**Kick-off: myoelectric prosthetic hand, right, large adult size**

A prosthetics service lends powered hands to farmers, fitters and builders, who break or drown the ones they have. It wants a hand with a bending wrist, worn without a glove and repaired at the clinic. We plan 150 a year.

**Use**
- Changes between pinch, side and hook grips, one-handed.
- Presses with 12.5 N at each fingertip and 22 N at the thumb's tip.
- Carries 20 kg hooked on four fingers.
- Takes hold of an 85 mm bottle.
- Fingers close fully within 1.2 s, unloaded.
- Keeps its grip when power is cut.
- A digit that is knocked or forced gives way and works again afterwards.

**Wrist**
- The other hand turns it, and it stays where it is put.
- It bends at least 15° back and 25° forward, and locks straight and at both ends. Locked, it bears 20 N m.

**Size**
- At most 750 g.
- At most 210 mm from the forearm's end face to the middle fingertip, with hand open and wrist straight.
- At most 100 mm across palm and knuckles, without the thumb.

**Environment**
- IP67; mud, rain and washing-up.

**Must fit**
- The forearms in service: 54 mm across at the end, with the standard quick-disconnect wrist. Its plug is 17 mm long, with a 34.6 mm cage of 20 locking balls and a 38.5 mm flange. The hand comes off without tools.
- Their four-pole coaxial plug, which brings 7.4 V, 5 A at most, and two muscle signals.

**Service**
- A technician changes one finger with hand tools and destroys no part.

# The design

**What the joints must bear**

Twenty kilograms is 196 N, or 49 N a finger if four share it. At the middle joint, 38.5 mm out, that is 49 × 0.0385 = 1.9 N m on a knuckle. It only has to be held, not lifted.

Pressing has to be driven. With the middle joint coupled about one to one, a force 30 mm beyond it works on the knuckle over at most 68.5 + 30 = 98.5 mm. So 12.5 N needs 1.23 N m. The thumb needs 22 × 0.062 = 1.36 N m.

**Where six motors fit**

Separate grips need separate fingers. One strong motor with cords would save weight, but on a pulley of 10 mm radius the carried load pulls each cord with 1900 / 10 = 190 N, and a new finger means restringing. A motor inside each finger fails on length: a 12 mm gear motor with encoder is 40 mm long, and the little finger's first link is 32 mm.

So each finger's motor lies in a stem behind its knuckle and reaches into the palm. The housings are 16 mm wide, which lets four stand side by side. The thumb is long enough to hold its own motor.

A second motor in each finger would add 4 × 26 = 104 g and take the hand from 671 g to 775 g. Instead, a link anchored on the housing crosses the fork to the fingertip. While the knuckle goes from 8° to 98°, the long fingers' middle joint goes from about 13° to 103°.

**Holding on without current**

A spur train would need six brakes. A single-start worm does both jobs: module 0.6, 22 teeth, lead angle 5.9°. The thread alone is close to the limit of self-locking in grease, so I count on the drag of thrust blocks and gearhead as well.

A motor gives 5.3 N mm an ampere. Behind a 41:1 gearhead (85%) and the worm with its bearings (37%), a knuckle gets 0.0053 × 41 × 0.85 × 22 × 0.37 = 1.50 N m an ampere, or 1.35 N m at the rated 0.9 A. Idle speed is 14,900 × 6 / (41 × 22) = 99°/s.

The thumb's flexion has 64:1 and gives 1.86 N m at 63°/s. Its rotation has 23:1 and gives 0.76 N m at 177°/s. Rotation mainly swings a free thumb, and its worm then holds it.

The worm is hardened 100Cr6 and the wheel case-hardened 16MnCr5, lapped together. The worm slides on the motor's D-shaft, so its thrust goes into bronze blocks and not into the gearhead. The six worm sets are equal, so one stock of spares serves all but the motors.

**Giving way before breaking**

This drive can't be relied on to run backwards, so a fall could break teeth or fork. Each wheel therefore sits free on its axle, pressed by two disc springs onto three ramps that let go at 3.4 N m. That is well above the 1.9 N m of carrying. On a fingertip, at the longest lever, it is 3.4 / 0.0985 = 35 N.

Sideways, each finger's stem turns on a pivot, and a rubber block brings it back.

The clutch also sets a current limit. Four fingers at 1 A would press the thumb with 4 × 1.50 / 0.0985 = 61 N, which is 3.8 N m and slips its clutch. At 0.8 A it is 3.0 N m. Fingers that are bent further have a shorter lever and press harder: with the middle joint at 60° it is about 80 mm, and the thumb's 3.7 N m would slip its clutch. So the limit must fall as the fingers bend, which the controller doesn't do yet.

**A thumb with two axes**

A thumb turned by the other hand would save a motor, but grips must change one-handed. The rotation drive lies across the heel of the palm and turns the thumb through 75°. An aluminium carrier joins it to the flexion axle, 28 mm out, which swings 77°. Tails on the steel cheeks meet lugs 2° beyond both ranges.

**A wrist that locks by shape**

A friction brake at 16.5 mm radius, with two faces at 0.15, would need 20,000 / (16.5 × 2 × 0.15) = 4.0 kN of clamping. Instead, two 3 mm hardened pins at 13 mm radius enter a rocker. Each takes 20,000 / 26 = 770 N. That is 109 MPa in shear and, with a lever of about 1.6 mm between lug and rocker, 770 × 1.6 / 2.65 = 465 MPa in bending, which is why they are hardened. Five holes serve the three settings of 20° back, straight and 30° forward, because two settings share one.

The wrist axle slides 3.2 mm to draw the pins, and two springs centre the freed hand.

In the plug, a sprung sleeve stands square behind the 20 balls. Half a turn from neutral it rides up on a pin, the balls sink 0.5 mm, and the hand comes off. A friction ring that slips at 2 N m holds other angles.

**Water may come in**

One watertight skin would have to follow both wrist and thumb, and be cut for each repair. I let water into the palm and drain it through the wrist base. Each worm set has O-rings and a sealed seam, the motors' ends are potted, the main board lies in soft gel and the key board is varnished. Gaiter, wrist panels and boot only keep out dirt. They are bonded into one silicone skin that hooks on.

**Making 150 a year**

- The many stiff shells, housings and links are PA12, sintered from powder, so undercuts and inner pockets need no tools. Sintered faces are too coarse for a worm mesh, so seats of bushes, blocks, plates and pins are machined afterwards.
- Frame, rocker, wrist base and carrier are milled from 7075-T6.
- Axles, pivots and the plug's main parts are turned; most flat stainless parts are laser-cut.
- Grip surfaces and knuckle block are moulded EPDM.
- Motors, disc and wave springs, O-rings, screws, connectors and the coaxial socket are bought. The wrist's centring and detent springs are wound from stainless wire.

**Leads across moving joints**

Each drive has a six-core lead to its own plug on the main board. Finger leads are short loose cores that give with the splay. The thumb's lead loops inside the boot. The supply lead passes behind the wrist's bending axis, so bending forward draws it out; I estimate 41 mm of lead for a longest path of 40 mm, which is tight. The path is to be measured at full bend and the lead lengthened to suit.

**Building and changing a finger**

Each worm set is built and its clutch set before the housing closes. Finished fingers go through the rubber block and are pivoted to the frame, which is screwed to the finished wrist. Then come rotation drive, boards, gel, shells, thumb and soft covers, and the faceplate last.

To change a finger, unclip the faceplate, unhook the soft skin, unscrew the thumb and the shells, peel the gel off one plug and undo one pivot screw. The gel is made good afterwards.

**Check against the brief**

- One-handed grip changes: met, with six drives.
- 12.5 N at a fingertip: not shown yet for a single finger. The sum gives 1.23 of 1.35 N m, but rests on the estimated 37%; if the worm passes under 34% when tested, the finger motors need a higher ratio. With all four against the thumb, the 0.8 A limit leaves about 12 N each at the longest lever, just short, so this stays open. At 12.5 N each the thumb's clutch bears 50 × 0.062 = 3.1 of 3.4 N m, so a limit that follows the bend, from 0.82 A down, must replace the fixed one and be tested.
- 22 N at the thumb: met, 1.36 of 1.86 N m.
- 20 kg: met at the clutches if four fingers share it, 1.9 of 3.4 N m. Two fingers loaded at their middle joints would slip (3.8 N m) and drop the load, so the wearer must be told to hook at most 5 kg on each finger. How evenly four fingers share a stiff handle is to be tested, and so is the whole path.
- 85 mm bottle: about 96 mm estimated between thumb and index pads; to be tested.
- Closing: 90 / 99 = 0.9 of 1.2 s, but at idle speed on a full battery. With the drive's drag and a low battery it is still to be worked out.
- Grip without power: to be tested, with vibration, because of the lead angle.
- Giving way: clutches and splay provide it; to be tested. After a slip the digit must find its stop again, as the joints have no sensors.
- Wrist turning and staying: met up to 2 N m, except near half a turn from neutral, where the hand releases. A load that twists the wrist so far would fall with the hand, so a sprung catch, pressed by the other hand, must bar the last part of the turn; its strength and room are to be worked out. The model that follows still lacks this catch, and no hand goes to a wearer before it is in.
- Wrist angles: 20° and 30° from the straight setting, in which the palm leans 15° forward. From the forearm's axis that is only 5° back, short of 15°, and no setting is truly straight. Unless the service agrees to the lean, which is still to be asked, the rocker's holes and heels must move.
- 20 N m locked: the pins hold, at 465 MPa of about 1,500, or 930 if play leaves one to bear it all, but the plug is the weak spot. Its stem bears on two narrow lands 6.6 mm apart, so 3.0 kN on the upper one, 1.15 mm long, or about 140 MPa. This and the balls under tilting are to be tested.
- Mass: met, 671 of 750 g.
- Length: met, 21 + 95 + 66 = about 182 of 210 mm.
- Width: met, about 91 of 100 mm from the palm's thumb side to the little finger's knuckle.
- IP67, mud and washing-up: to be tested, drive by drive, and on both boards and the coaxial socket.
- Forearm fit: outer sizes met, 54 mm at the cuff and 17, 34.6 and 38.5 mm at the plug. Half a turn frees the hand without tools. The balls stand at 35.5 mm when locked; their hold in the forearm's groove is to be tested.
- Supply: the bought four-pole socket takes power and both muscle signals. Four fingers and thumb draw 4 × 0.8 + 1 = 4.2 A. But the controller caps the motors alone at 5 A, so that cap must come down by the electronics' 0.12 A.
- Finger change: met for the parts; the gel round one plug has to be made good.

Two fits stay tight by choice: I expect about one in ten of the thumb's cheeks to need fitting to its axle's hexagon, and as many thumbs to need their end play adjusted.

design.py (build123d, millimetres) builds the pieces and their assembly, and ends with product, the parts list, where each made piece names the folder of its shop programs. Its other words: bodies: what moves as one, the first standing still; joins: how the copies of a body hold; joints: a tree, each at 0 in the pose drawn; after: joints that move first; holds_by: the pair that keeps a setting, or hand, or load; stops: copies that meet at the end of a range; loops: pins that close a linkage; couples: gears, screws, belts and cables; followers: pushed along until they touch; springs: their two ends; cables: drawn only; order: each copy with the way it comes from, and how far; show: about six seconds of the product at work; stands: false if it is held, hung or bolted down; mounted: what a wall, door or bench holds; slings: cloth or cord fast to two bodies; bends: pressed aside as the other moves; part_of: the larger machine; in_place: wound, tied or threaded where it sits; carries: the load of its use; yearly: how many are made in a year; spec: the ratings, loads, sizes and flows of such a product; drives: what moves each axis; tools: tool points with their payload. Part 1 of 4:

FILE: design.py
"""Myoelectric prosthetic hand: right, large, with a flexing wrist and a quick-disconnect plug."""
import math
from bisect import bisect
from functools import cache
from itertools import accumulate

from build123d import *


# ---- Skeleton. In the palm and in each digit x runs across, y toward the palm side and z toward the fingertips.
WRIST_Z, PALM_LEAN = 38, 15  # flexion axis above the plug's end; the palm leans forward from the forearm
LONG, SHORT = 38.5, 32  # knuckle to middle joint
# knuckle in the palm, splay, roll, length of the fork, knuckle angle as it stands
FINGERS = {
    "index": ((-21.5, -6.3, 95.7), 3, 5.5, LONG, 27),
    "middle": ((-0.5, -8, 96.5), 5, 4, LONG, 25),
    "ring": ((20.7, -5.5, 95.5), 8, 2, LONG, 26),
    "little": ((41.2, 2.2, 90), 12.5, -1, SHORT, 25),
}
KNUCKLE_OPEN, KNUCKLE_SHUT = 8, 98
SPLAYS = {"index": (-10, 5), "middle": (-6, 6), "ring": (-6, 6), "little": (-5, 10)}  # how far each knuckle gives sideways against the rubber block
THUMB_ROOT = (-17, 13, 23)  # rotation drive in the palm
THUMB_OUT, THUMB_UP, THUMB_SKEW = 28, 18, 15  # flexion axis from the rotation drive, and its lean toward the fingers
THUMB_TURN, THUMB_OPEN = 39, 5  # as it stands: turned from the side toward the palm, and opened
THUMB_TURNS, THUMB_BENDS, OVERRUN = (25, 100), (-45, 32), 2  # the thumb's ranges, and how far beyond them its stops lie

# ---- Skin of the palm: along, thumb side, little-finger side, back, front, fullness of back and front, drop 40 mm from the crown
PALM_ROWS = [
    (-30, -27, 27, -19.9, 36, 2, 2, 0), (-22, -27, 27, -22.1, 33.8, 2, 2, 0), (-14, -27, 27, -24.2, 31.7, 2, 2, 0),
    (-6, -27.4, 29, -26.3, 29, 2.1, 2.1, 0), (4, -30, 32.2, -28.4, 25, 2.3, 2.3, 0), (14, -33.6, 36.4, -29.3, 21.8, 2.5, 2.6, 0.5),
    (25, -36, 40.5, -29.5, 19, 2.7, 2.8, 1.5), (36, -37.3, 44, -29.5, 15.3, 2.8, 2.9, 3), (48, -37.5, 46.6, -29.3, 11, 3, 3.1, 4),
    (60, -37, 47.7, -29, 7.7, 3.5, 3.3, 5), (72, -36.3, 48.2, -28.4, 5.5, 3.9, 3.5, 5.4), (84, -34.8, 48.8, -27.4, 4.5, 4.6, 3.8, 4.8),
    (96, -31, 49.5, -26.3, 4, 5.5, 4.5, 3.8),
]
CROWN, VALLEYS, VALLEY = -9, (-11.3, 9.3, 29.5), (9.5, 3)  # highest line of the back; hollows between the knuckles; their depth and half width at the collars' lips
PALM_SWELLS, SWELL_RISE = [(1, 18, -2.6), (31, 13, 1.5)], (34, 62)  # the cup of the palm and the ridge beside it: middle, half width, height; where they rise
VALLEY_RISE, FLUTE_DEPTH, FLUTE_RISE = 18, 0.35, (46, 72)  # they deepen over that length, and run out over the faceplate as shallow flutes
COVER, WALL, GAP = 1.2, 2.5, 0.1  # faceplate and gaiter; these with the shell under them; between a cover and what it lies on
CATCH, BLOCK_GRIP = 0.7, 0.3  # depth of the faceplate's barbs; the rubber's squeeze on a stem
SEAM_Y, SEAM_SLOPE = -6.5, 0.12  # plane between back and front
HAND_BASE, UPPER_END, LOWER_END = 17, 4, 6  # cuff above the plug's end; where the shells begin
# edges seen from the back: across, along
BLOCK_LINE = [(-60, 70), (-36, 73), (-20, 74.5), (-4, 75), (17, 74.3), (30, 72.3), (40, 69.5), (48, 65.8), (60, 58)]
BLOCK_FRONT = [(-60, 70), (-36, 73), (-20, 73.8), (-4, 75), (17, 76.2), (30, 76), (39, 74.3), (45, 70.5), (48, 65.8), (51, 56), (53, 40)]
# the block's lip: an arch over each housing, and a notch between two
COLLAR_LIPS = [[(-40, 82), (-33, 88.6), (-27, 91.2), (-20, 91.8), (-14.5, 91.3), (-11.5, 89.8)], [(-11.5, 89.8), (-8, 92.4), (-1, 93), (6, 92.2), (9.3, 89.8)],
               [(9.3, 89.8), (12.5, 91.3), (19, 90.8), (26, 88.4), (29.3, 85)], [(29.3, 85), (32.5, 86), (39, 84.7), (46, 81.8), (53, 76)]]
GAITER_BACK = [(-60, 60), (-42, 46), (-37.5, 38), (-35, 27.5), (-30, 19.5), (-22, 14), (-11, 10.9), (3, 10.3), (19, 11.2), (30, 12.7), (37, 14), (60, 17)]
GAITER_FRONT = [(-60, 25), (-45, 37), (-37, 43.5), (-28, 46), (-15, 46.2), (-3, 45.3), (3.6, 41), (4.4, 33), (2.8, 24), (3.4, 16.7), (8.5, 13.3), (17.5, 13.2), (29, 15), (37, 14), (60, 14)]
BLOCK_SPIGOT = (2, -13, 27.3)  # reaches under the upper shell: how far, from, to
# outlines on the skin, each with the point beyond the hand's far side that its edges lean toward
BACK_PANEL = [(0, -29, 6.5), (-14, -27, 6.5), (-23, -22, 7), (-28.5, -15, 7.5), (-30, -8, 5), (-28.5, -6, -1), (-27, -4.5, -8), (-25, -6, -16), (-21, -12, -21), (-11, -20, -23),
              (0, -22, -23.5), (10, -20, -23), (19, -14, -21.5), (23, -10, -17), (26, -10, -8), (29, -11, -1), (30.5, -12, 4), (29, -17, 6.7), (24, -22.5, 6.8), (13, -27.5, 6.5)], (0, 45, -8)
FRONT_PANEL = [(-28, 11, 2), (-23, 18, -3.5), (-12, 26.5, -5.2), (4.9, 29.2, -4.6), (17.3, 25.1, -4.6), (25.5, 17, -5.6), (28.3, 11.2, -5.8), (30, 9, -2), (31.7, 9, 3.5), (32.6, 10.5, 8.5), (29.5, 15.3, 10.6),
               (19, 21.8, 10.4), (8, 23.5, 10.7), (2.5, 22, 15), (2.1, 19.8, 24.5), (3.1, 17, 33.5), (2.2, 15, 40), (-4, 13.3, 43.7), (-15, 13, 44.6), (-26, 10, 44.4), (-30.5, 7, 38), (-28, 12, 20)], (-2, -38, 14)
PAD = [(-34.5, -2, 68), (-27, 4.5, 71), (-7, 4.3, 72.8), (16, 7.5, 74.4), (36, 12.3, 73.4), (46, 9.5, 68), (48.2, 5.2, 62.5), (47.8, 4.2, 56), (45.9, 5.2, 43), (42, 5, 28), (38.7, 6.2, 20), (35.3, 12, 18.4), (27.3, 18, 16.9),
       (16.5, 21.7, 14.9), (9.2, 22.4, 15.2), (4.9, 21.2, 20.5), (6.3, 18.3, 31.4), (7.4, 15.3, 40), (3.8, 12.4, 45.3), (-3.5, 11, 47.3), (-15, 11, 48), (-28, 8, 48.3), (-35.5, -1, 50.5), (-36, -4, 59)], (5, -55, 45)
PAD_TONGUES = [
    [(10, 18.7, 32.8), (19.5, 19, 31), (32, 17, 27.4), (37.5, 13.5, 26.4), (40.4, 11, 28.6), (40.9, 12.4, 34.2), (32.7, 16.2, 39), (18, 15.7, 42.3), (11.3, 15.4, 41.6), (9.6, 17, 37)],
    [(-26, 9, 52), (-17, 9.6, 53.5), (1.4, 8.3, 56), (20.4, 11.2, 57.4), (37, 13.7, 55), (45, 10.5, 49.8), (44.8, 9.8, 43.8), (41.5, 13, 42.4), (33.2, 15, 45.5), (17.4, 13.4, 48.2), (5.6, 12.2, 47.8), (-4.6, 11, 49.6), (-21, 11, 49.8)],
    [(-26, 6, 68), (-5.5, 5, 70.6), (25, 10, 72.3), (41, 12.2, 69.3), (46.8, 9.3, 64.5), (46.9, 9, 59.4), (43.5, 12, 58.5), (27.3, 11.6, 63.2), (8, 7.3, 62.4), (-10, 7.2, 60.7), (-27, 7.4, 58.5), (-31, 5, 63)],
]
PAD_HEIGHT, TONGUE_HEIGHT = 1.2, 1.8
BEAD, BEAD_HEIGHT = 2.3, 1.1  # frame round a wrist panel
CELL, CELL_RIB, RIB_HEIGHT, CELL_DEPTH = 7.3, 0.7, 0.45, 0.75  # honeycomb: across flats, its ribs, and the floor under them
PANEL_END = -25  # where the front panel's two arms end, behind the boot
PANEL_LAP, PANEL_INSIDE = 2, 0.9  # the gaiter runs so far under a panel's frame; depth of a panel's inner face, which leaves its cells 0.6 thick
# ribs inside the gaiter that hook into slots of the shells: from, to, along, back (-1) or front (1)
GAITER_HOOKS, HOOK_W = [(-20, -11, 8.8, -1), (-4.5, 4.5, 8.3, -1), (11, 20, 8.8, -1), (11, 22, 11.4, 1)], 1.8
CUFF_LIPS = (1.5, 1.5, 0.7)  # the cuff's lips round the wrist base's rim: reach and height of the lower, reach of the upper
CATCH_AT, NAIL_NOTCH = 55, (8, 1.2)  # a notch in the faceplate's edge under each barb
BACK_BAR, FRONT_BAR, BAR_WIDTH = [(-19.6, -18.5, -7.5), (19, -19.5, -7.5)], [(-14, 25, 3.4), (28, 14.6, 2.6)], 1.8
GAITER_SEAM = (0.4, 0.2)  # the line on its little-finger side: width, depth
# bosses over the lock's far end and round its button: across, width, height, corner, middle
BACK_BOSS = [(-23, 21, 24, 8, 41), (-31, 16.5, 17.5, 6, 39.3), (-38.8, 14.4, 13.4, 4.5, 37.3), (-40, 12.6, 11.6, 3.8, 37.3)]
BOSS_HOLLOW = [(x, 12, 11, 3.3, 37.3) for x in (-20, -38.8)]
BUTTON_BOSS = [(23, 21, 23, 8.5, WRIST_Z + 1), (31, 16.6, 15.6, 5.8, WRIST_Z + 0.3), (34.3, 16, 14.4, 5.4, WRIST_Z)]

# ---- Keypad
KEYPAD_AT, KEYPAD_SIZE, KEYPAD_Y, KEYPAD_T = (-4.6, 44.3), (17.2, 43, 7.2), -29.3, 1  # middle; width, length, corner; face; thickness
KEYS, KEY_D = [(-5.5, 44 + k * 14.7) for k in (1, 0, -1)], 11
LIGHTS, LIGHT_D = [(1.9, 58.7), (1.9, 44), (1.9, 29.3), (-10.8, 52.3), (-10.8, 37.6)], 2
DECK_T, KEY_BOARD_Y, KEY_BOARD_T, SWITCH_HEIGHT = 1.9, -25.3, 0.8, 1.9
KEY_BOARD_SPAN, KEY_BOARD_HOLES = (-15.5, 7.5, 19, 61), [(-11, 45), (1.6, 51.5), (1.6, 36.5)]
INSERT, KEY_WELL, KEY_GAP = (2.6, 3), 6, 0.3  # heat-set inserts under the keypad; hole under a key; its idle travel

# ---- Worm set, the same in all six drives
# Worm and wheel are hardened steel, lapped together and run in moly grease. A tooth's root bears 250 MPa in a finger's full grip and 650 when the clutch lets go.
MODULE, TEETH, PRESSURE_ANGLE, BACKLASH = 0.6, 22, 20, 0.04
WORM_D, WORM_HALF, WORM_CHAMFER, WORM_PLAY, SHAFT_FLAT = 5.8, 4.2, 1.4, 0.04, 2.5
LEAD_ANGLE = math.degrees(math.asin(MODULE / WORM_D))  # 6 degrees: with the drag of thrust blocks and gearhead it holds the grip without current
LEAD = math.pi * MODULE / math.cos(math.radians(LEAD_ANGLE))
CENTRES, WHEEL_HALF = 9.55, 2
MOTOR_D, MOTOR_LENGTH, MOTOR_FACE, SHAFT_D, SHAFT_LENGTH, MOTOR_BED = 12, 40, -8, 3, 8, 0.2  # the motor lies in a bed of sealant
VOLTS, MOTOR_AMPS, PEAK_AMPS, MOTOR_TORQUE, MOTOR_RPM = 7.4, 0.9, 1, 5.3, 14900  # for a grip's few seconds; the controller's limit; N mm an ampere; idle, on a full battery
GEARHEADS, WORM_PASSES = {"Finger motor": (41, 0.85), "Turn motor": (23, 0.85), "Thumb motor": (64, 0.75)}, 0.37  # ratio and efficiency; the worm's, with its thrust blocks and the axle's bushes
MOTOR_PLATE, MOTOR_PLATE_T, MOTOR_SCREWS = (13, 6), 1.5, (-4.75, 4.75)  # plate: width, reach of its square side
THRUST_SIDE, THRUST_T, THRUST_EASE, SHIM_T = 6, 2.25, 0.5, 0.3  # the shim is picked from 0.1 to 0.5 to leave the worm 0.1 of end float
THRUST_AT = -MOTOR_FACE - MOTOR_PLATE_T - THRUST_T
THRUST_END = THRUST_AT + SHIM_T + THRUST_T
WORM_SOCKET, WORM_END = MOTOR_FACE + SHAFT_LENGTH + 0.2, THRUST_END - 0.2  # the floor of its bore for the motor's shaft; the end of its own journal
AXLE_D, AXLE_HEX, AXLE_SHOULDER, AXLE_END, AXLE_THREAD = 6, 5, 8.3, 9.35, 5
WHEEL_BORE, BUSH_BORE = AXLE_D + 0.04, AXLE_D + 0.03  # the wheel turns on the axle when the clutch lets go
BUSH_D, BUSH_AT, BUSH_FLANGE, BUSH_SEAT = 9, 4.75, 11, 7.5  # the hardest pinch loads the thumb's bushes with 36 MPa
SEAL_CORD, GLAND_D, GLAND_W, GLAND_AT = 0.8, 7.4, 1.15, 6.6
NOSE_D, SEAL_LEAD_IN = 5.7, 20  # the axle's ends pass freely through the O-rings, and a lead-in to ISO 3601-2 opens these onto the journals
# Breakaway clutch: two disc springs press the wheel's three grooves onto the ramps of a plate. They rise from 340 to 530 N as it rides out, at 3.4 N m; the nut sets that.
RAMPS, RAMP_TOP, RAMP_HEIGHT, RAMP_LIFT = 3, 1.6, 0.3, 0.2  # flanks of 45 degrees
CLUTCH_D, CLUTCH_HEX, CLUTCH_T, CLUTCH_THREAD, CLUTCH_NUT = 11, 7, 1.2, (8, 0.5), (10, 1.6)  # nut: across flats, thickness
CLUTCH_AT = WHEEL_HALF - RAMP_LIFT
NUT_AT, WHEEL_RECESS = CLUTCH_AT + CLUTCH_T, (8.4, 0.5)
DISC_SPRING, CLIP_GROOVE, CLIP_T = (12, 6.2, 0.6, 0.8), 5, 0.7  # outside, bore, thickness, fitted height (0.95 free); DIN 6799
CLIP_AT = -WHEEL_HALF - 2 * DISC_SPRING[3] - CLIP_T
CHAMBER_D, WORM_ROOM, POCKET_R = 15.1, 7.8, 0.75
DOWELS, DOWEL, DOWEL_DEPTH = [(-15.1, -2.5), (-0.5, -10.5)], (1.5, 4), 2.3  # between the halves of a housing

# ---- Knuckle housing
HEAD_R, HEAD_AT, HOUSING_HALF, HOUSING_EDGE = 14.6, (-2.6, 0.6), 8, 5.5
STEM_HALF, STEM_BACK, STEM_SEAT, STEM_END = 7.7, -17, 2.5, -35
HEAD_SCREW, BAND_HALF, BAND_END = (-15.1, 2), 1.5, -42  # the band on its back ends at that bearing
STEM_SCREWS = [(-0.5, -14.5), (-0.5, -23.3)]
PIVOT_Z, PIVOT_D, PIVOT_SINK, NUT_SIDE, NUT_T = -32, 5, 2, 9, 3  # splay pivot and its nut plate
NUT_Y = STEM_SEAT - PIVOT_SINK - NUT_T
FOOT_HALF, FOOT_BACK, FOOT_END = 6.5, -7, -39.5  # the stem's foot bears on the frame behind the pivot when the finger grips
SMALL_HEAD_R, EAR_HEIGHT, EAR_OUT = 10.5, 5, 11  # the thumb's two gearboxes
EARS = {1: (-12, -32), -1: (-32,)}

# ---- Fingers. Skins: along, half width, back, front, fullness
FORK_R, FORK_INSIDE, MIDDLE_R, TONGUE_HALF, PLAY = 10.6, 8.3, 7, 4.1, 0.25
TIP_ROWS, TIP_LENGTH = [(0, 6.9, -7, 7, 3.6), (8, 6.9, -7, 7.2, 3), (18, 6.7, -6.5, 7, 2.6), (26, 6.3, -5.2, 6.4, 2.4), (31, 5.8, -3.9, 5.5, 2.3)], 38.5
TIP_PAD = [(12, 13.5), (5.5, 14.5), (3, 19), (2, 27), (0.5, 34), (-0.5, 42)]  # edge of the grip tip, from the side
SOFT_OUT, SOFT_IN, SOFT_SEAT, GROOVE = -0.35, 0.85, 0.9, 0.1  # rubber on the digits, under the skin: its two faces, its seat and its grooves
DISC_D, DISC_T, DISC_SINK, DISC_HOLES = 11.5, 1.9, 0.8, 4.6
DISC_ARM, DISC_LOBE = (7, 11, 0.8), (4, 8.5)  # width, reach, thickness
PIN_D, PIN_HEAD, PIN_HEAD_T, PIN_SEAT = 5.5, 8, 0.9, 6.3
ANCHOR, LUG = (11.2, 8), (10.6, 44)  # ends of the coupling link on the housing and the outer link: radius, angle
LINK_LENGTHS, LINK_T, LINK_W, LINK_EYE, LINK_PIN = {LONG: 34.2, SHORT: 28.6}, 1.2, 2, 2, 1.5
LINK_BOWS = {LONG: (7, 0.6), SHORT: (7, 1.3)}  # round the worm wheel's chamber
PIN_HOLE, TIP_BORE, LUG_HOLE, ANCHOR_HOLE = PIN_D + 0.03, PIN_D + 0.1, LINK_PIN + 0.05, (LINK_PIN + 0.05, 4.1)
LUG_HALF_W, LUG_HEAD, LUG_SCREW = 3.2, (2.4, 0.7), (1, 3)  # the lug pin's head and its screw's: across, thick; that screw
FORK_SCREW, FORK_DOWEL, DISC_PLAY = (5.8, 16.2), (-5.3, -11), 0.05  # the dowel lies so far from the middle joint

# ---- Thumb
THUMB_ROWS = [(14, 9.8, -17.8, 4.6, 2.4), (22, 9.9, -17.8, 4.2, 2.4), (34, 9.2, -17.7, 2.6, 2.3), (48, 7.9, -17.5, 0, 2.3), (54, 6.9, -15.5, -1.2, 2.1), (60, 5.9, -13.3, -1.6, 2.1), (66, 4.7, -11.8, -2.8, 2)]
THUMB_LENGTH, THUMB_HEAD = 71.5, (5, 4.9)  # radii of its gearbox's back corner and back edges
THUMB_SLEEVE, SLEEVE_SLANT, SLEEVE_RIBS = (22.3, 45), 22, (28, 32.5, 37)  # from the cuff to the middle of its slanted edge, which is longest on the thumb's back
CUFF_LENGTH, TAB = 2.2, (11, 3.8, 7, 1.6)  # the boot's cuff has a slotted tab on each side
THUMB_PAD = [(4, 50.5), (-2, 51.7), (-5, 55.5), (-6.4, 63), (-7.9, 75)]
THUMB_SCREWS, THUMB_SEAT, DRIVE_LEAD = [(0.7, 20.5), (0.6, 27)], 3.25, 2.2  # a lead has two cores of AWG 28 and four of AWG 32
LEAD_Y = MOTOR_D / 2 - CENTRES + DRIVE_LEAD / 2
CARRIER_SPAN, CARRIER_STEP, CARRIER_THREAD, PLATE_T, PLATE_R = (11.5, 23), (18, 5.3), 7, 2, 5.6
TURN_SCREWS, FLEX_SCREWS = [(14.5, -2.8), (14.5, 2.8)], [(20.3, -3.2), (20.3, 2.3)]
FITTED_D, FITTED_LENGTH, FITTED_DEPTH = 3, 4, 2.3  # the shoulders of these screws are dowels in reamed holes of the carrier
FITTED_SLOT = (3.4, FITTED_D + 0.02)  # a cheek has a reamed hole for one, and for the other a slot that points at this hole: length, width
TAIL_W, TAIL_R, STOP_LUG = 3.6, 9.5, (6.4, 3.8, 1.9)  # a cheek's tail runs between two lugs on its housing: their inner radius, width and height
FLEX_TAIL = -43  # the bearing of the flex cheeks' tails from the thumb's length
# boot, in the carrier's plane: outer point, inner point, half width, shift sideways, skew
BOOT_ROWS = [(-19, -21, -19, 17, 17, -4, 0), (-3, -23.5, -7, 17.8, 19.3, -3, 0), (12, -22.5, 2, 18.7, 19.8, -1.2, 2), (24.5, -16.5, 9, 20.6, 18.6, 0, 7), (35.5, -6.8, 14, 24.3, 17.3, -0.6, 12),
             (44, 3, 17.3, 28.3, 16.3, -1.2, 15), (47, 14, 20, 31, 14.6, -0.4, 15), (48.1, 25.5, 22.2, 34.2, 12.8, 0, 15), (47.9, 37, 25.2, 39, 10.3, 0, 15)]
BOOT_WALL, BOOT_RIB, BOOT_RING, BOOT_CELLS = 0.7, 0.45, (1.3, 1.9), (18, 0.68)  # rings: height, width; cells: round it, and rows from one to the next
BOOT_RINGS = [(4.05, -20), (5, -15), (5.85, -9), (6.65, -1), (7.35, 7)]  # row, slant
# the rib that loops round the ball of the thumb: row, bearing from the outer side
BOOT_LOOP = [(1.9, -168), (2.5, -150), (3.1, -122), (3.5, -92), (3.6, -66), (3.35, -46), (2.8, -37), (2.1, -37), (1.5, -41), (0.9, -47)]
COLLAR, COLLAR_FLARE, COLLAR_REACH, BOOT_RIM = 2, 3.3, -27, 0.75  # the gaiter's collar behind the boot: height, flare, where it ends; the boot's hem

# ---- Frame and electronics
FRAME_BACK, FRAME_T, FRAME_WEB = -7, 3, (51, 54)
FRAME_OUTLINE = [(-32, 17.6), (-32, 46), (-29, 52), (-29, 68.5), (-12, 68.5), (-6, 74.2), (34, 74.2), (41.5, 66), (41.5, 51.5), (21.5, 51.5), (21.5, 35), (36.5, 35), (36.5, 25), (32, 17.6),
                 (19.5, 17.6), (19.5, 9), (12.2, 9), (12.2, 17.6)]
FRAME_WINDOW, GROMMET_AT, GROMMET = (0, 25.7, 7, 9), (-12, 44.5), (8, 11, 9.2, 1.5)  # the grommet grips the thumb's lead: hole, flange, bead, their thickness
TANG_SCREWS = [(x, z) for x in (-7.8, 7.8) for z in (22, 29.5)]
UPPER_POSTS = [(-28.6, 21.5), (-28.3, 42), (33, 30)]
PALM_SCREWS = [(16, 41.5), (-17.2, 52.6), (-1.7, 71.4), (31, 72)]
HEEL_SCREW, POST_D, POST_FLOOR = (15.6, 20.8), 6.2, 2.2
BOARD_SPAN, BOARD_Y, BOARD_T = (-23, 26.5, 10, 37), -16.2, 1
TRAY_Y, TRAY_Z, TRAY_T, TRAY_PLAY, TRAY_GUIDE = (-21.9, -12.2), (7.6, 40.5), 0.9, 0.2, 0.7  # back and front; floor and mouth; the board's edges run so deep in its guides
TRAY_EARS, NOZZLE = [(-27.3, 31.5), (30.5, 22.5)], (5, 3.5)  # round the supply lead: outside, length
# sockets on the main board: across, side (1 is toward the back of the hand)
DRIVE_SOCKETS = {"index": (-17.5, 1), "middle": (-5, 1), "ring": (9.5, 1), "little": (21, 1), "thumb turn": (18, -1), "thumb": (-12, -1)}
DRIVE_SOCKET, KEYPAD_SOCKET, SUPPLY_SOCKET = (8, 4.3, 2.9), (12, 4.3, 2.9), (13, 7, 2)  # JST SH 6 and 10 ways, Molex Pico-Lock 4 ways
KEYPAD_SOCKET_X, KEY_PADS_Z, KEYPAD_LEAD, SUPPLY_LEAD = -6, 22, 0.6, 3
SOUNDER_AT, SOUNDER_T, SOUND_VENT = (20.5, 15.6), 1.9, (7.5, 4)  # a foam ring with a waterproof film keeps the gel off the sounder's port: outside, bore
POTTING_LEVEL = TRAY_Z[1] - 0.5

# ---- Wrist
BASE_D, BASE_T, LUG_X, LUG_HALF, LUG_TOP, LUG_FOOT = 49, 4, (12, 16.5), 6, 6, (9, 14)  # the lock pins' lug has a wider foot: half width, height
ROCKER_X, SECTOR_R, BRIDGE, TANG, HEELS = (7.5, 11.85), 16.5, (7, 8.2, 12.3), (-12, 33), (5, 11.5)  # the rocker's heels land on the base at both ends of its swing
DRAINS, DRAIN_D, LEAD_IN = [(0, -21), (0, 21)], 2.5, 0.3
WRIST_AXLE_D, LOCK_R, LOCK_PIN, LOCK_TRAVEL, LOCKS = 8, 13, (3, 12), 3.2, (-20, 0, 30)
LOCK_BEARINGS, LOCK_HOLE = (-25, 25), LOCK_PIN[0] + 0.05
LOCK_SPARE = 0.4  # drawn back, the pins' tips lie so far inside their lug
ARM_T, ARM_SEAT, AXLE_SPAN = 3, 6, (-35, 33)
DETENT_X, DETENT_BALL, DETENT_V, DETENT_SPRING = 14.25, 3, 0.9, (3, 0.4, 18, 19.5)  # spring: outside, wire, coils, free length
DETENT_Z = WRIST_Z - WRIST_AXLE_D / 2 - math.sqrt(DETENT_BALL**2 / 4 - DETENT_V**2)
DETENT_FITTED = DETENT_Z - math.sqrt(DETENT_BALL**2 / 4 - (DETENT_SPRING[0] / 2 - DETENT_SPRING[1]) ** 2) - HAND_BASE
COIL_WIRE, COIL_R, COIL_PITCH, COILS, COIL_LEGS, COIL_X = 1.6, 6.5, 1.7, 3, (20.5, 13.5), -6.4
BASE_SCREWS = [(x, y) for x in (-5, 5) for y in (-13, 13)]
BUTTON, BUTTON_END = (13, 11.6, 4), 40.6  # width, height, corner

# ---- Quick-disconnect plug, to the industry's outer sizes
# The lock sleeve holds the balls out in the forearm's groove, and turns with the hand. Half a turn from neutral its lobe rides up on a pin in the cage: the balls sink flush, and the hand comes off.
# The friction ring keeps it so. The hand is pushed on like that, and as it is turned to neutral a wave spring drives the sleeve home.
NECK_D, PLUG_FLANGE, PLUG_NOTCHES, SHOULDER_D = 35.6, (38.5, 10.9, 13.6), (6, 8, 18.4), 35  # notches: number, width, radius of their floor
CAGE_D, CAGE_Z, CAGE_BALLS, CAGE_BALL, CAGE_CIRCLE, CAGE_BALL_Z = 34.6, (0.7, 8.45), 20, 2.5, 16.5, 5.75
CAP_BORE, CAP_Z = 32.2, 7.1  # the ring that shuts the balls in
CAGE_BORE, CAGE_FLOOR, HUB_D, JOURNAL_D = 30.7, 2.4, 24.6, 19
BALL_SINK, CAM_EDGE, RELEASE, WAVE_SPRING = 0.5, 5.2, 1.8, (29, 25, 4)  # the sleeve's land ends at that height; its travel; spring: outside, bore, fitted length
SLEEVE_END, LOBE_LIFT, LOBE_FLAT, LOBE_RAMP, LOBE_R, CAM_PIN, RELEASE_TURN = 4.2, 1.6, 3, 30, 13.6, (2.5, 3), 180
DRIVE_PIN, DRIVE_PIN_R, DRIVE_PIN_Z = (1.5, 5), 15.7, 11  # two pins in the neck carry the sleeve round
FRICTION_RING, PLUG_THREAD, RING_NUT = (18, 6.5, 11.5, 16), (18, 0.75), (21.5, 0.8, 4.5)  # groove, from, to, waves; outside, from, to
RATCHET_TEETH, RATCHET_START, RATCHET_R, RATCHET_GAP = 10, 27, (13.2, 15.7), 4  # flanks of 45 degrees, which find the forearm's teeth and key the cage to them
SOCKET_D, SOCKET_Z, SPIGOT_D, CABLE_WAY = 15, (2.5, 14.5), 15, 12.4
WAFER_HEAD = 0.8  # ultra-low screw heads


# ---- Places
def polar(radius, angle):
    """A point in a digit's plane, at that angle from z toward the palm side."""
    return Vector(0, radius * math.sin(math.radians(angle)), radius * math.cos(math.radians(angle)))


def facing(at, way, x_dir=None):
    return Location(Plane(at, x_dir=x_dir, z_dir=way))


def across(x, y=0, z=0, side=1):
    """For a round piece whose own z lies across the digit."""
    return facing((x, y, z), (side, 0, 0), (0, 0, 1))


def bent(angle):
    return Rot(-angle, 0, 0)


def linkage(length, knuckle):
    """The crossed four-bar of a finger: the middle joint's angle, and the coupling link's, at that knuckle angle."""
    anchor, middle = polar(*ANCHOR), polar(length, knuckle)
    span = middle - anchor
    swing = math.degrees(math.acos((LINK_LENGTHS[length] ** 2 - span.length**2 - LUG[0] ** 2) / (2 * span.length * LUG[0])))
    lug = math.degrees(math.atan2(span.Y, span.Z)) + swing
    link = middle + polar(LUG[0], lug) - anchor
    return lug - knuckle - LUG[1], math.degrees(math.atan2(link.Y, link.Z))


PALM = Pos(0, 0, WRIST_Z) * bent(PALM_LEAN)
KNUCKLES = {name: Pos(at) * Rot(0, 0, -roll) * Rot(0, splay, 0) for name, (at, splay, roll, _, _) in FINGERS.items()}
GEARBOX = Pos(THUMB_ROOT) * Rot(0, -90, 0)
CARRIER = Pos(THUMB_ROOT) * Rot(0, 0, 90 - THUMB_TURN)  # y points out from the rotation axis
SKEW = Rot(0, THUMB_SKEW, 0)
THUMB = CARRIER * SKEW * Pos(0, THUMB_OUT, THUMB_UP) * Rot(0, 0, 180) * bent(-THUMB_OPEN)
REVERSED = Rot(0, 180, 0)  # in the thumb the motor points to the tip
WORLD = PALM.inverse()  # the forearm's directions, seen from the palm


# ---- Tools for modelling
def steps(first, last, count):
    return [first + (last - first) * k / (count - 1) for k in range(count)]


def rod(d, start, end):
    way = Vector(end) - Vector(start)
    return Solid.make_cylinder(d / 2, way.length, Plane(start, z_dir=way))


def rod_x(d, x0, x1, y=0, z=0):
    return rod(d, (x0, y, z), (x1, y, z))


def rod_y(d, y0, y1, x, z):
    return rod(d, (x, y0, z), (x, y1, z))


def rod_z(d, z0, z1, x=0, y=0):
    return rod(d, (x, y, z0), (x, y, z1))


def brick(x0, x1, y0, y1, z0, z1):
    return Solid.make_box(abs(x1 - x0), y1 - y0, z1 - z0, Plane((min(x0, x1), y0, z0)))


def prism(points, way, corners=()):
    """A spline through the points, closed by straight lines through the corners, drawn along that way."""
    ends = [points[-1], *corners, points[0]]
    edges = [Edge.make_spline([Vector(p) for p in points]), *(Edge.make_line(a, b) for a, b in zip(ends, ends[1:]))]
    return Solid.extrude(Face(Wire(edges)), way)


def rounded(width, height, corner, plane):
    face = Face.make_rect(width, height)
    return plane * face.fillet_2d(corner, face.vertices())


def join(*solids):
    add(solids, clean=False)


def cut(*solids):
    add(solids, clean=False, mode=Mode.SUBTRACT)


def keep(solid):
    add(solid, clean=False, mode=Mode.INTERSECT)


def largest(shape):
    return max(shape.solids(), key=lambda solid: solid.volume)


def turned(profile):
    """Revolves a half section (radius, z) about z."""
    revolve(Face(Wire.make_polygon([(r, 0, z) for r, z in profile])), Axis.Z)


def eased_bore(d, start, end, ease=LEAD_IN):
    """A cutter for a bore with a lead-in at its mouth."""
    way = (Vector(end) - Vector(start)).normalized()
    return rod(d, start, end).fuse(Solid.make_cone(d / 2 + ease + 0.1, d / 2, ease + 0.1, Plane(Vector(start) - way * 0.1, z_dir=way)))


def radial_bar(flat, depth, reach, slope=45):
    """A bar along x with sloping flanks, which widens from its flat at z = 0 toward +z."""
    foot = flat / 2 + depth / math.tan(math.radians(slope))
    return Solid.extrude(Face(Wire.make_polygon([(0, y, z) for y, z in ((-flat / 2, 0), (flat / 2, 0), (foot, depth), (-foot, depth))])), (reach, 0, 0))


def between(rows, at):
    """The row at that station, on curves through the given rows that don't overshoot them."""
    k = min(max(bisect([r[0] for r in rows], at) - 1, 0), len(rows) - 2)
    rate = lambda j, i: (rows[j + 1][i] - rows[j][i]) / (rows[j + 1][0] - rows[j][0])

    def slope(j, i):
        before, after = rate(max(j - 1, 0), i), rate(min(j, len(rows) - 2), i)
        return 2 * before * after / (before + after) if before * after > 0 else 0

    step = rows[k + 1][0] - rows[k][0]
    t = (at - rows[k][0]) / step
    return [(1 + 2 * t) * (1 - t) ** 2 * rows[k][i] + t * (1 - t) ** 2 * step * slope(k, i) + t * t * (3 - 2 * t) * rows[k + 1][i] + t * t * (t - 1) * step * slope(k + 1, i) for i in range(1, len(rows[0]))]


def oval(half_x, half_y, fullness, count, start=0.0):
    """Points at even steps round a full oval. Fullness 2 is an ellipse, 6 nearly a rectangle; a list gives back and front."""
    power = lambda a: fullness[math.sin(a) > 0] if isinstance(fullness, list) else fullness
    reach = lambda a: (abs(math.cos(a)) ** power(a) + abs(math.sin(a)) ** power(a)) ** (-1 / power(a))
    place = lambda a: (half_x * reach(a) * math.cos(a), half_y * reach(a) * math.sin(a))
    turns = steps(start, start + math.tau, 241)
    fine = [place(a) for a in turns]
    run = [0, *accumulate(math.dist(a, b) for a, b in zip(fine, fine[1:]))]
    spots = [(bisect(run, s := run[-1] * k / count) - 1, s) for k in range(count)]
    return [place(turns[i] + (turns[1] - turns[0]) * (s - run[i]) / (run[i + 1] - run[i])) for i, s in spots]


def closed(points):
    return Wire([Edge.make_spline([Vector(p) for p in points], periodic=True, parameters=list(range(len(points) + 1)))])


def sunk(ring, before, after, depth):
    """The ring moved in its own plane to lie that deep under the skin through it and its two neighbours."""
    square = (ring[len(ring) // 4] - ring[0]).cross(ring[len(ring) // 2] - ring[0]).normalized()
    inward = [square.cross(ring[(k + 1) % len(ring)] - ring[k - 1]).normalized() for k in range(len(ring))]
    return [p + n * depth * math.hypot(1, (b - a).dot(n) / (b - a).dot(square)) for p, n, a, b in zip(ring, inward, before, after)]


# ---- The palm's skin, and what is cut from it
@cache
def palm_section(along, flutes=0.0, collars=False):
    """With collars, the back dips between the knuckles until it lies round each housing."""
    x0, x1, back, front, *fullness, arch = between(PALM_ROWS, along)
    risen, points = lambda start, end: math.sin(math.pi / 2 * min(max(along - start, 0) / (end - start), 1)) ** 2, []
    for u, v in oval((x1 - x0) / 2, (front - back) / 2, fullness, 150 if collars else 80 if flutes else 40, start=2.3):
        x, share = (x0 + x1) / 2 + u, 2 * v / (front - back)
        aside = [x - at + (92 - along) * (at + 30) / 380 for at in VALLEYS]
        flute = flutes * risen(*FLUTE_RISE) * sum(math.exp(-(d / 3.2) ** 2) for d in aside)
        valley = collars * VALLEY[0] * (max(along - between(BLOCK_LINE, x)[0] + 1, 0) / VALLEY_RISE) ** 1.5 * sum((1 + (d / VALLEY[1]) ** 2) ** -1.2 for d in aside)
        swell = risen(*SWELL_RISE) * sum(height * math.exp(-((x - at) / half_width) ** 2) for at, half_width, height in PALM_SWELLS)
        points.append(Vector(x, (back + front) / 2 + v + arch * ((x - CROWN) / 40) ** 2 + share * (-flute - valley if v < 0 else swell - valley / 4), along))
    return points


@cache
def palm_skin(depth=0.0):
    """All that lies that deep under the skin, from the cuff to the knuckle block."""
    return Solid.make_loft([closed(sunk(*(palm_section(along + d) for d in (0, -1, 1)), depth)) for along in steps(-29.5, 80, 17)])


def before_line(line, shift=0.0, y0=-60, y1=60):
    """All that lies on the wrist's side of a line."""
    return prism([(x, y0, z + shift) for x, z in line], (0, y1 - y0, 0), [(line[-1][0], y0, -40), (line[0][0], y0, -40)])


def half(side, shift=0.0):
    """The back (-1) or the front (1) of the hand."""
    corners = [(-70, SEAM_Y - 70 * SEAM_SLOPE + shift), (70, SEAM_Y + 70 * SEAM_SLOPE + shift), (70, 70 * side), (-70, 70 * side)]
    return Solid.extrude(Face(Wire.make_polygon([(x, y, -50) for x, y in corners])), (0, 0, 160))


def before_block(shift=0.0):
    """All that lies on the wrist's side of the knuckle block, whose edge is further out on the palm than on the back."""
    return (before_line(BLOCK_LINE, shift, -45, 25) & half(-1)).fuse(before_line(BLOCK_FRONT, shift, -45, 45) & half(1))


def view_plane(points, apex):
    middle = sum((Vector(p) for p in points), Vector()) / len(points)
    return Plane(middle, x_dir=(middle - Vector(apex)).cross(Vector(0, 0, 1)), z_dir=middle - Vector(apex))


def seen(plane, apex, point):
    ray = Vector(point) - Vector(apex)
    return Vector(apex) + ray * ((plane.origin - Vector(apex)).dot(plane.z_dir) / ray.dot(plane.z_dir))


def outline(points, apex, inset=0.0):
    """An outline on the skin as it looks from the apex, set in by so much."""
    plane = view_plane(points, apex)
    curve = Edge.make_spline([seen(plane, apex, p) for p in points], periodic=True)
    way = math.copysign(1, Face(Wire([curve])).normal_at().dot(plane.z_dir))
    ring = [curve @ t + plane.z_dir.cross(curve % t) * way * inset for t in steps(0, 1, 121)[:-1]]
    ring = Wire.make_polygon([p for p in ring if curve.distance_to(p) > inset - 0.01])  # without the loops at tight corners
    return [ring @ t for t in steps(0, 1, 3 * len(points) + 1)[:-1]]


def in_arcs(points, count=10):
    """A closed curve as several edges."""
    return Wire([closed(points).edge().trim(k / count, (k + 1) / count) for k in range(count)])


def fan(ring, apex, wire=in_arcs, near=0.6, far=1.3):
    """A cutter through one wall, whose sides lean toward the apex."""
    inner, outer = (wire([Vector(apex) + (p - Vector(apex)) * k for p in ring]) for k in (near, far))
    return Solid(Shell([Face(inner), Face(outer), *map(Face.make_surface_from_curves, inner.edges(), outer.edges())]))


def hexagon(u, v, across_flats):
    return [(u + across_flats / math.sqrt(3) * math.cos(a), v + across_flats / math.sqrt(3) * math.sin(a)) for a in steps(0, math.tau, 7)[:-1]]


def honeycomb_panel(points, apex, bar, *windows):
    """A wrist panel: a raised frame, which laps over the gaiter, and a bar in a field of sunk cells. bar: its two ends on the skin."""
    plane, skin = view_plane(points, apex), max(palm_skin(-RIB_HEIGHT).faces(), key=lambda f: f.area)
    start, end = (seen(plane, apex, p) for p in bar)
    bar_plane = Plane((start + end) / 2, end - start, plane.z_dir)
    bar_corners = lambda grow: [bar_plane.from_local_coords((u * ((end - start).length / 2 + grow), v * (BAR_WIDTH / 2 + grow))) for u, v in ((-1, -1), (1, -1), (1, 1), (-1, 1))]
    field = Face(Wire.make_polygon(outline(points, apex, BEAD + 0.4))).cut(Face(Wire.make_polygon(bar_corners(0.3))))
    cells = []
    for i, j in ((i, j) for i in range(-7, 8) for j in range(-5, 4)):
        whole = Face(Wire.make_polygon([plane.from_local_coords(p) for p in hexagon(i * CELL * math.sqrt(3) / 2, (j + i % 2 / 2) * CELL + 1, CELL - CELL_RIB)]))
        for cell in [] if (whole := whole & field) is None else [f for f in whole.faces() if f.area > 4]:
            at, normal = max(skin.find_intersection_points(Axis(apex, cell.center() - Vector(apex))), key=lambda hit: (hit[0] - Vector(apex)).length)
            normal *= math.copysign(1, normal.dot(plane.z_dir))
            corners = [edge @ 0 for edge in cell.outer_wire().order_edges()]
            floor, top = ([seen(Plane(at + normal * h, z_dir=normal), apex, p) for p in corners] for h in (-CELL_DEPTH, 1.5))
            if not any(all(window.is_inside(p) for p in floor) for window in windows):
                cells.append(Solid.make_loft([Wire.make_polygon(floor), Wire.make_polygon(top)], ruled=True))
    with BuildPart() as panel:
        join(fan(outline(points, apex), apex))
        cut(fan(outline(points, apex, BEAD), apex, near=0.7, far=1.4).cut(fan(bar_corners(0), apex, Wire.make_polygon, 0.5, 1.5)).cut(palm_skin(-RIB_HEIGHT)))
        keep(palm_skin(-BEAD_HEIGHT))
        cut(palm_skin(-GAP / 4).cut(fan(outline(points, apex, PANEL_LAP), apex, near=0.75, far=1.35).cut(palm_skin(PANEL_INSIDE))))
        cut(*cells)
        for window in windows:
            cut(window)
    return largest(panel.part)


def make_back_panel():
    return honeycomb_panel(*BACK_PANEL, BACK_BAR)


def make_front_panel():
    """It runs on round the ball of the thumb, where the boot's hem is bonded into it."""
    return honeycomb_panel(*FRONT_PANEL, FRONT_BAR, boot_skin(-BOOT_RIM - GAP / 4), brick(-60, PANEL_END, -40, 40, -40, 70))


def boss(rows, wall=0.0):
    """A rounded boss on the wrist's flexion axis, in the palm's coordinates."""
    wires = [rounded(width - 2 * wall, height - 2 * wall, corner - wall, Plane((x, 0, z), (0, 1, 0), (1, 0, 0))).outer_wire() for x, width, height, corner, z in rows]
    return WORLD * Solid.make_loft(wires, ruled=True)


def gaiter_hooks(grow=0.0):
    return [brick(x0 - grow, x1 + grow, *sorted((side * 12, side * 35)), z - HOOK_W / 2 - grow, z + HOOK_W / 2 + grow) for x0, x1, z, side in GAITER_HOOKS]


def collar_top(lift=0.0):
    return Pos(-COLLAR_FLARE, 0, 0) * palm_skin(-COLLAR - lift)

def collar():
    """The gaiter rises against the back of the boot."""
    return boot_skin(-BOOT_RIM - COLLAR) & collar_top() & brick(-60, COLLAR_REACH, -40, 40, -40, 70)


def make_gaiter():
    """The soft cover from the cuff to the shells, with windows for the two panels and the boot. It keeps out dirt, not water, and unhooks for service."""
    top, (under, height, over) = HAND_BASE + BASE_T, CUFF_LIPS
    with BuildPart() as gaiter:
        join(palm_skin())
        cut(half(-1).cut(before_line(GAITER_BACK)), half(1).cut(before_line(GAITER_FRONT)))
        cut((half(1, -GAITER_SEAM[0] / 2) & half(-1, GAITER_SEAM[0] / 2) & brick(20, 50, -20, 20, -40, 30)).cut(palm_skin(GAITER_SEAM[1])))
        for raised in (collar(), boss(BACK_BOSS), boss(BUTTON_BOSS)):
            join(largest(Compound(raised.solids()).cut(*(fan(outline(*panel, -GAP), panel[1]) for panel in (BACK_PANEL, FRONT_PANEL)))))
        cut(palm_skin(COVER).cut(WORLD * brick(-40, 40, -40, 40, 0, top + 1), *(s for hook in gaiter_hooks() for s in hook.cut(palm_skin(WALL - 0.2)).solids())))
        cut(WORLD * brick(-40, 40, -40, 40, -20, HAND_BASE), WORLD * rod_z(BASE_D - 2 * under, 0, top).fuse(rod_z(BASE_D, HAND_BASE + height, top), rod_z(BASE_D - 2 * over, top, top + 2)))
        cut(boss(BOSS_HOLLOW), boss([(x, *BUTTON, WRIST_Z) for x in (20, 45)], -2 * GAP))
        cut(boot_skin(-BOOT_RIM - GAP / 4))
        for points, apex in (BACK_PANEL, FRONT_PANEL):
            cut(fan(outline(points, apex, PANEL_LAP), apex))
    return gaiter.part


def keypad_outline(y, grow=0.0):
    width, length, corner = KEYPAD_SIZE
    return rounded(width + 2 * grow, length + 2 * grow, corner + grow, Plane((KEYPAD_AT[0], y, KEYPAD_AT[1]), (1, 0, 0), (0, -1, 0)))


def catch_bars(grow=0.0):
    """Where the faceplate's sides snap into blind grooves of the upper shell."""
    return [brick(side * 25, side * 55, y - 0.7 - grow, y + 0.7 + grow, CATCH_AT - 5 - grow, CATCH_AT + 5 + grow) for side, y in ((-1, -13.5), (1, -4.5))]


def catches(depth, grow=0.0):
    return [s for bar in catch_bars(grow) for s in bar.cut(palm_skin(depth)).solids()]


def make_faceplate():
    with BuildPart() as plate:
        join(Solid.make_loft([closed(palm_section(along, FLUTE_DEPTH)) for along in steps(4, 80, 12)]))
        loft([keypad_outline(KEYPAD_Y + 3.2, 6.5), keypad_outline(KEYPAD_Y - 0.55, 1.3)], clean=False)  # the plateau round the keypad
        cut(palm_skin(COVER).cut(*catches(COVER + GAP + CATCH)))
        keep(half(-1) & before_line(BLOCK_LINE))
        cut(before_line(GAITER_BACK))
        extrude(keypad_outline(-20, 0.1), 15, clean=False, mode=Mode.SUBTRACT)
        cut(*(half(1, -NAIL_NOTCH[1]) & brick(side * 25, side * 55, -30, 30, CATCH_AT - NAIL_NOTCH[0] / 2, CATCH_AT + NAIL_NOTCH[0] / 2) for side in (-1, 1)))
    return plate.part


def axle_notch():
    return WORLD * rod_x(21, -50, 50, 0, WRIST_Z)


def stem_rooms():
    """Where the two outer stems come near the shells, at rest and fully spread."""
    stem = lambda room: Pos(0, 0, -PIVOT_Z) * Solid.extrude(stem_section(STEM_END - room, room), (0, 0, 25))
    return [KNUCKLES[name] * Pos(0, 0, PIVOT_Z) * Rot(0, splay, 0) * stem(room) for name, spread in (("index", SPLAYS["index"][0]), ("little", SPLAYS["little"][1])) for splay, room in ((0, 0.5), (spread, 0.3))]


def make_upper_shell():
    """Lies under the faceplate and carries the keypad and its board.."""
    top, deck = FRAME_BACK - POST_FLOOR, KEYPAD_Y + KEYPAD_T
    with BuildPart() as shell:
        join(palm_skin(COVER + GAP))
        cut(palm_skin(WALL).cut(*catches(WALL + 0.8, 1.2)))
        keep(half(-1, -1) & before_line(BLOCK_LINE))
        join(*(s for at in UPPER_POSTS for s in (rod_y(POST_D, -40, FRAME_BACK, *at) & palm_skin(COVER + GAP + CATCH)).solids()))
        cut(brick(-60, 60, -60, 60, -50, UPPER_END), axle_notch(), *catches(COVER + 2 * GAP + CATCH, 0.2), *gaiter_hooks(0.2))
        cut(*stem_rooms())
        extrude(keypad_outline(deck + DECK_T), DECK_T, clean=False)  # the keypad's flat seat
        join(*(rod_y(4.6, deck + 1, KEY_BOARD_Y, *at) for at in KEY_BOARD_HOLES))
        cut(*(rod_y(d, -40, y, *at) for at in UPPER_POSTS for d, y in ((4.3, top), (2.3, 0))))
        cut(*(rod_y(d, -40, -20, *at) for d, places in ((INSERT[0], KEY_BOARD_HOLES), (KEY_WELL, KEYS), (LIGHT_D + 0.2, LIGHTS)) for at in places))
    return shell.part


def palm_screw_seats():
    """Each screw of the lower shell: across, along, and the face that it draws the shell onto."""
    front = FRAME_BACK + FRAME_T
    return [*((x, z, front if z < FRAME_WEB[0] else shelf_y(x, FRAME_T)) for x, z in PALM_SCREWS), (*HEEL_SCREW, THUMB_ROOT[1] + STEM_SEAT)]


def make_lower_shell():
    with BuildPart() as shell:
        join(palm_skin())
        keep(half(1) & before_line(BLOCK_FRONT))
        cut(before_line(GAITER_FRONT))
        join(*(palm_skin(COVER + GAP) & half(1, -1) & before_block(-0.01)).solids())
        with BuildPart(mode=Mode.SUBTRACT):
            join(palm_skin(WALL))
            cut(*(rod_y(POST_D, y, 40, x, z) for x, z, y in palm_screw_seats()))
        cut(brick(-60, 60, -60, 60, -50, LOWER_END), brick(-20, 1, 10, 40, 0, HAND_BASE), axle_notch(), boot_skin(-BOOT_RIM - 1.2), *gaiter_hooks(0.2))
        cut(GEARBOX * brick(-HOUSING_HALF - 0.3, HOUSING_HALF + 0.3, STEM_BACK, STEM_SEAT, STEM_END - 0.3, 0))
        cut(stem_rooms()[-1])
        cut(*(palm_skin(COVER) & brick(19, 27, 0, 20, 58, 74.6)).solids())  # room for the frame's last step
        cut(*(rod_y(d, y + up, 40, x, z) for x, z, y in palm_screw_seats() for d, up in ((4.3, POST_FLOOR), (2.3, -1))))
    return shell.part


def make_palm_pad():
    points, apex = PAD
    with BuildPart() as pad:
        join(fan(outline(points, apex), apex, closed, near=0.72))
        keep(palm_skin(-TONGUE_HEIGHT))
        with BuildPart(mode=Mode.SUBTRACT):
            join(brick(-60, 60, -30, 40, 0, 79))
            cut(palm_skin(-PAD_HEIGHT), *(fan(outline(tongue, apex), apex, closed) for tongue in PAD_TONGUES))
        cut(palm_skin(-GAP / 2))
        cut(*(rod_y(4.3, 0, 40, x, z) for x, z, _ in palm_screw_seats()))
    return pad.part


def stem_section(z, grow=0.0):
    """Across a knuckle housing's stem: round over the motor, flat where it sits on the frame."""
    face = Face(Wire.make_polygon([(x * (STEM_HALF + grow), y, z) for x, y in ((-1, STEM_BACK - grow), (1, STEM_BACK - grow), (1, STEM_SEAT + grow), (-1, STEM_SEAT + grow))]))
    face = face.fillet_2d(STEM_HALF - 0.3 + grow, face.vertices().group_by(Axis.Y)[0])
    return face.fillet_2d(1 + grow, face.vertices().group_by(Axis.Y)[-1])


def knuckle_head(grow=0.0, at=HEAD_AT):
    drum = rod_x(2 * (HEAD_R + grow), -HOUSING_HALF - min(grow, 0.3), HOUSING_HALF + min(grow, 0.3), *at)
    return drum.fillet(HOUSING_EDGE, drum.edges().filter_by(GeomType.CIRCLE))


def below_lips():
    arches = [Edge.make_spline([Vector(x, -40, z) for x, z in arch]) for arch in COLLAR_LIPS]
    corners = [arches[-1] @ 1, (COLLAR_LIPS[-1][-1][0], -40, 50), (COLLAR_LIPS[0][0][0], -40, 50), arches[0] @ 0]
    return Solid.extrude(Face(Wire(arches + [Edge.make_line(a, b) for a, b in zip(corners, corners[1:])])), (0, 70, 0))


def make_knuckle_block():
    """The rubber brace whose four collars grip the stems, let the fingers spread and bring them back. It is no seal."""
    fork_way = [(-6, -8), (3, -11.4), (9, -12.5), (30, -15.5), (30, 30), (-6, 30)]
    with BuildPart() as block:
        join(Solid.make_loft([closed(palm_section(along, FLUTE_DEPTH, True)) for along in steps(62, 94, 11)]))
        keep(below_lips())
        cut(before_block())
        join(*((palm_skin(WALL + GAP) & brick(*BLOCK_SPIGOT[1:], -40, -8, 0, 90)).cut(before_line(BLOCK_LINE, -BLOCK_SPIGOT[0])) & before_line(BLOCK_LINE, 0.6)).solids())
        for name, knuckle in KNUCKLES.items():
            left, right = -20 if name == "index" else -11.4, 20 if name == "little" else 11.4
            cut(knuckle * Solid.extrude(Face(Wire.make_polygon([(left, y, z) for y, z in fork_way])), (right - left, 0, 0)))
            cut(knuckle * rod_x(2 * FORK_R + 1.2, left + 0.1, right - 0.1))
            cut(knuckle * Solid.extrude(stem_section(STEM_END, -BLOCK_GRIP), (0, 0, 40)))
            cut(knuckle * knuckle_head(0.1))
    return block.part


def make_keypad():
    back = KEYPAD_Y + KEYPAD_T
    with BuildPart() as pad:
        extrude(keypad_outline(back), KEYPAD_T)
        for at in KEYS:
            add(rod_y(KEY_D, KEYPAD_Y - 0.3, KEYPAD_Y, *at))
            cut(rod_y(KEY_D - 2, KEYPAD_Y - 1, KEYPAD_Y - 0.05, *at))
            add(rod_y(2.5, back, KEY_BOARD_Y - SWITCH_HEIGHT - KEY_GAP, *at))  # plunger
        cut(*(rod_y(LIGHT_D, -40, -20, *at) for at in LIGHTS))
    return pad.part


# ---- Worm set
PITCH_R = MODULE * TEETH / math.cos(math.radians(LEAD_ANGLE)) / 2
WHEEL_TIP = PITCH_R + MODULE


def wheel_face():
    """The wheel's teeth, across its axis. The hob leaves no throat: the flanks are lapped hollow against the worm."""
    angle = math.atan(math.tan(math.radians(PRESSURE_ANGLE)) / math.cos(math.radians(LEAD_ANGLE)))
    base_r, root_r = PITCH_R * math.cos(angle), PITCH_R - 1.25 * MODULE
    involute = lambda r: math.tan(a := math.acos(base_r / r)) - a
    half_tooth = lambda r: math.pi / 2 / TEETH - BACKLASH / 2 / PITCH_R + involute(PITCH_R) - involute(max(r, base_r))
    at = lambda r, a: Vector(r * math.cos(a), r * math.sin(a))
    edges = []
    for middle in steps(0, math.tau, TEETH + 1)[:-1]:
        rise, fall = ([at(r, middle + side * half_tooth(r)) for r in steps(root_r, WHEEL_TIP, 6)] for side in (-1, 1))
        edges += [Edge.make_spline(rise), Edge.make_line(rise[-1], fall[-1]), Edge.make_spline(fall[::-1]), Edge.make_line(fall[0], at(root_r, middle + math.tau / TEETH - half_tooth(root_r)))]
    return Face(Wire(edges))


def make_worm_wheel():
    twist = math.degrees(2 * WHEEL_HALF * math.tan(math.radians(LEAD_ANGLE)) / PITCH_R)
    with BuildPart() as wheel:
        loft([Pos(0, 0, side * WHEEL_HALF) * Rot(0, 0, side * twist / 2) * wheel_face() for side in (-1, 1)], ruled=True)
        Hole(WHEEL_BORE / 2)
        cut(rod_z(WHEEL_RECESS[0], WHEEL_HALF - WHEEL_RECESS[1], WHEEL_HALF + 1))
        cut(*(Rot(0, 0, 360 / RAMPS * k) * Pos(2, 0, WHEEL_HALF - RAMP_HEIGHT) * radial_bar(GROOVE_FLOOR, 1, 8) for k in range(RAMPS)))
    return wheel.part


def make_clutch_plate():
    """Slides on the axle's middle hexagon; its three ramps seat on their flanks in the wheel's grooves."""
    with BuildPart() as plate:
        with PolarLocations(2, RAMPS):
            add(radial_bar(RAMP_TOP, RAMP_HEIGHT, CLUTCH_D))
        add(rod_z(CLUTCH_D, RAMP_HEIGHT, CLUTCH_T))
        add(rod_z(CLUTCH_D, 0, CLUTCH_T), mode=Mode.INTERSECT)
        with BuildSketch():
            RegularPolygon(CLUTCH_HEX / 2, 6, major_radius=False)
        extrude(amount=CLUTCH_T, mode=Mode.SUBTRACT)
    return plate.part


GROOVE_FLOOR = RAMP_TOP - 2 * (RAMP_HEIGHT - RAMP_LIFT)
WORM_TIP = WORM_D / 2 + MODULE
WORM_ROOT = WORM_D / 2 - 1.25 * MODULE
WORM_GAP = LEAD / 2 - 2.5 * MODULE * math.tan(math.radians(PRESSURE_ANGLE))  # at the root


def shaft_face(play=0.0):
    """Across a gear motor's shaft, with its flat."""
    with BuildSketch(mode=Mode.PRIVATE) as face:
        Circle((SHAFT_D + play) / 2)
        split(bisect_by=Plane.YZ.offset(SHAFT_FLAT - (SHAFT_D - play) / 2), keep=Keep.BOTTOM)
    return face.sketch


WORM_JOURNAL, CHIP_ROOM = [(SHAFT_D / 2 - 0.3, WORM_END), (SHAFT_D / 2, WORM_END - 0.3), (SHAFT_D / 2, WORM_HALF)], 0.6


def make_worm():
    """It slides on the flat of the motor's shaft, so no thrust reaches the gearhead, and has a round journal of its own at the far end."""
    tip, start = WORM_TIP + 0.1, -3 * LEAD
    wide = WORM_GAP / 2 + (tip - WORM_ROOT) * math.tan(math.radians(PRESSURE_ANGLE))
    section = Face(Wire.make_polygon([(WORM_ROOT, 0, -WORM_GAP / 2), (tip, 0, -wide), (tip, 0, wide), (WORM_ROOT, 0, WORM_GAP / 2)]))
    turn = Solid.sweep(section, Wire([Edge.make_helix(LEAD, LEAD, WORM_D / 2)]), is_frenet=True)
    with BuildPart() as worm:
        Cylinder(WORM_TIP, 2 * WORM_HALF)
        chamfer(worm.edges().filter_by(GeomType.CIRCLE), WORM_CHAMFER)
        for k in range(6):
            cut(Pos(0, 0, start + k * LEAD) * turn)
        turned([(0, WORM_HALF), *WORM_JOURNAL[::-1], (0, WORM_END)])
        extrude(Pos(0, 0, -WORM_HALF) * shaft_face(WORM_PLAY), WORM_HALF + WORM_SOCKET, dir=(0, 0, 1), mode=Mode.SUBTRACT)
        cut(rod_z(SHAFT_FLAT, 0, WORM_SOCKET + CHIP_ROOM, (SHAFT_FLAT - SHAFT_D) / 2))
    return worm.part


THRUST_BORE = SHAFT_D + 0.04


def make_thrust_block():
    """A bearing of the worm: square, so that its seat is milled in one set-up with the axle's."""
    with BuildPart() as block:
        Box(THRUST_SIDE, THRUST_SIDE, THRUST_T, align=(Align.CENTER, Align.CENTER, Align.MIN))
        chamfer(block.faces().sort_by(Axis.Z)[-1].edges(), THRUST_EASE)
        cut(eased_bore(THRUST_BORE, (0, 0, THRUST_T), (0, 0, 0)))
    return block.part


BUSH_END = AXLE_SHOULDER - 0.05
BUSH_OUTSIDE = [(BUSH_D / 2 - LEAD_IN, BUSH_AT), (BUSH_D / 2 + 0.02, BUSH_AT + LEAD_IN), (BUSH_D / 2 + 0.02, BUSH_SEAT), (BUSH_FLANGE / 2, BUSH_SEAT), (BUSH_FLANGE / 2, BUSH_END)]
BUSH_INSIDE = [(BUSH_BORE / 2 + LEAD_IN, BUSH_AT), (BUSH_BORE / 2, BUSH_AT + LEAD_IN), (BUSH_BORE / 2, BUSH_END)]


def make_axle_bush():
    """Carries the axle and its O-ring; its flange takes the digit's side load."""
    with BuildPart() as bush:
        turned(BUSH_OUTSIDE + BUSH_INSIDE[::-1])
        cut(rod_z(GLAND_D, GLAND_AT, GLAND_AT + GLAND_W))
    return bush.part


COLLAR_R, HEXAGON_END, COLLAR_END = CLUTCH_THREAD[0] / 2, NUT_AT + 0.1, BUSH_AT - 0.1  # the collar is a hexagon under the clutch's plate, and threaded under its nut
JOURNAL_END = AXLE_SHOULDER - (AXLE_D - NOSE_D) / 2 / math.tan(math.radians(SEAL_LEAD_IN))
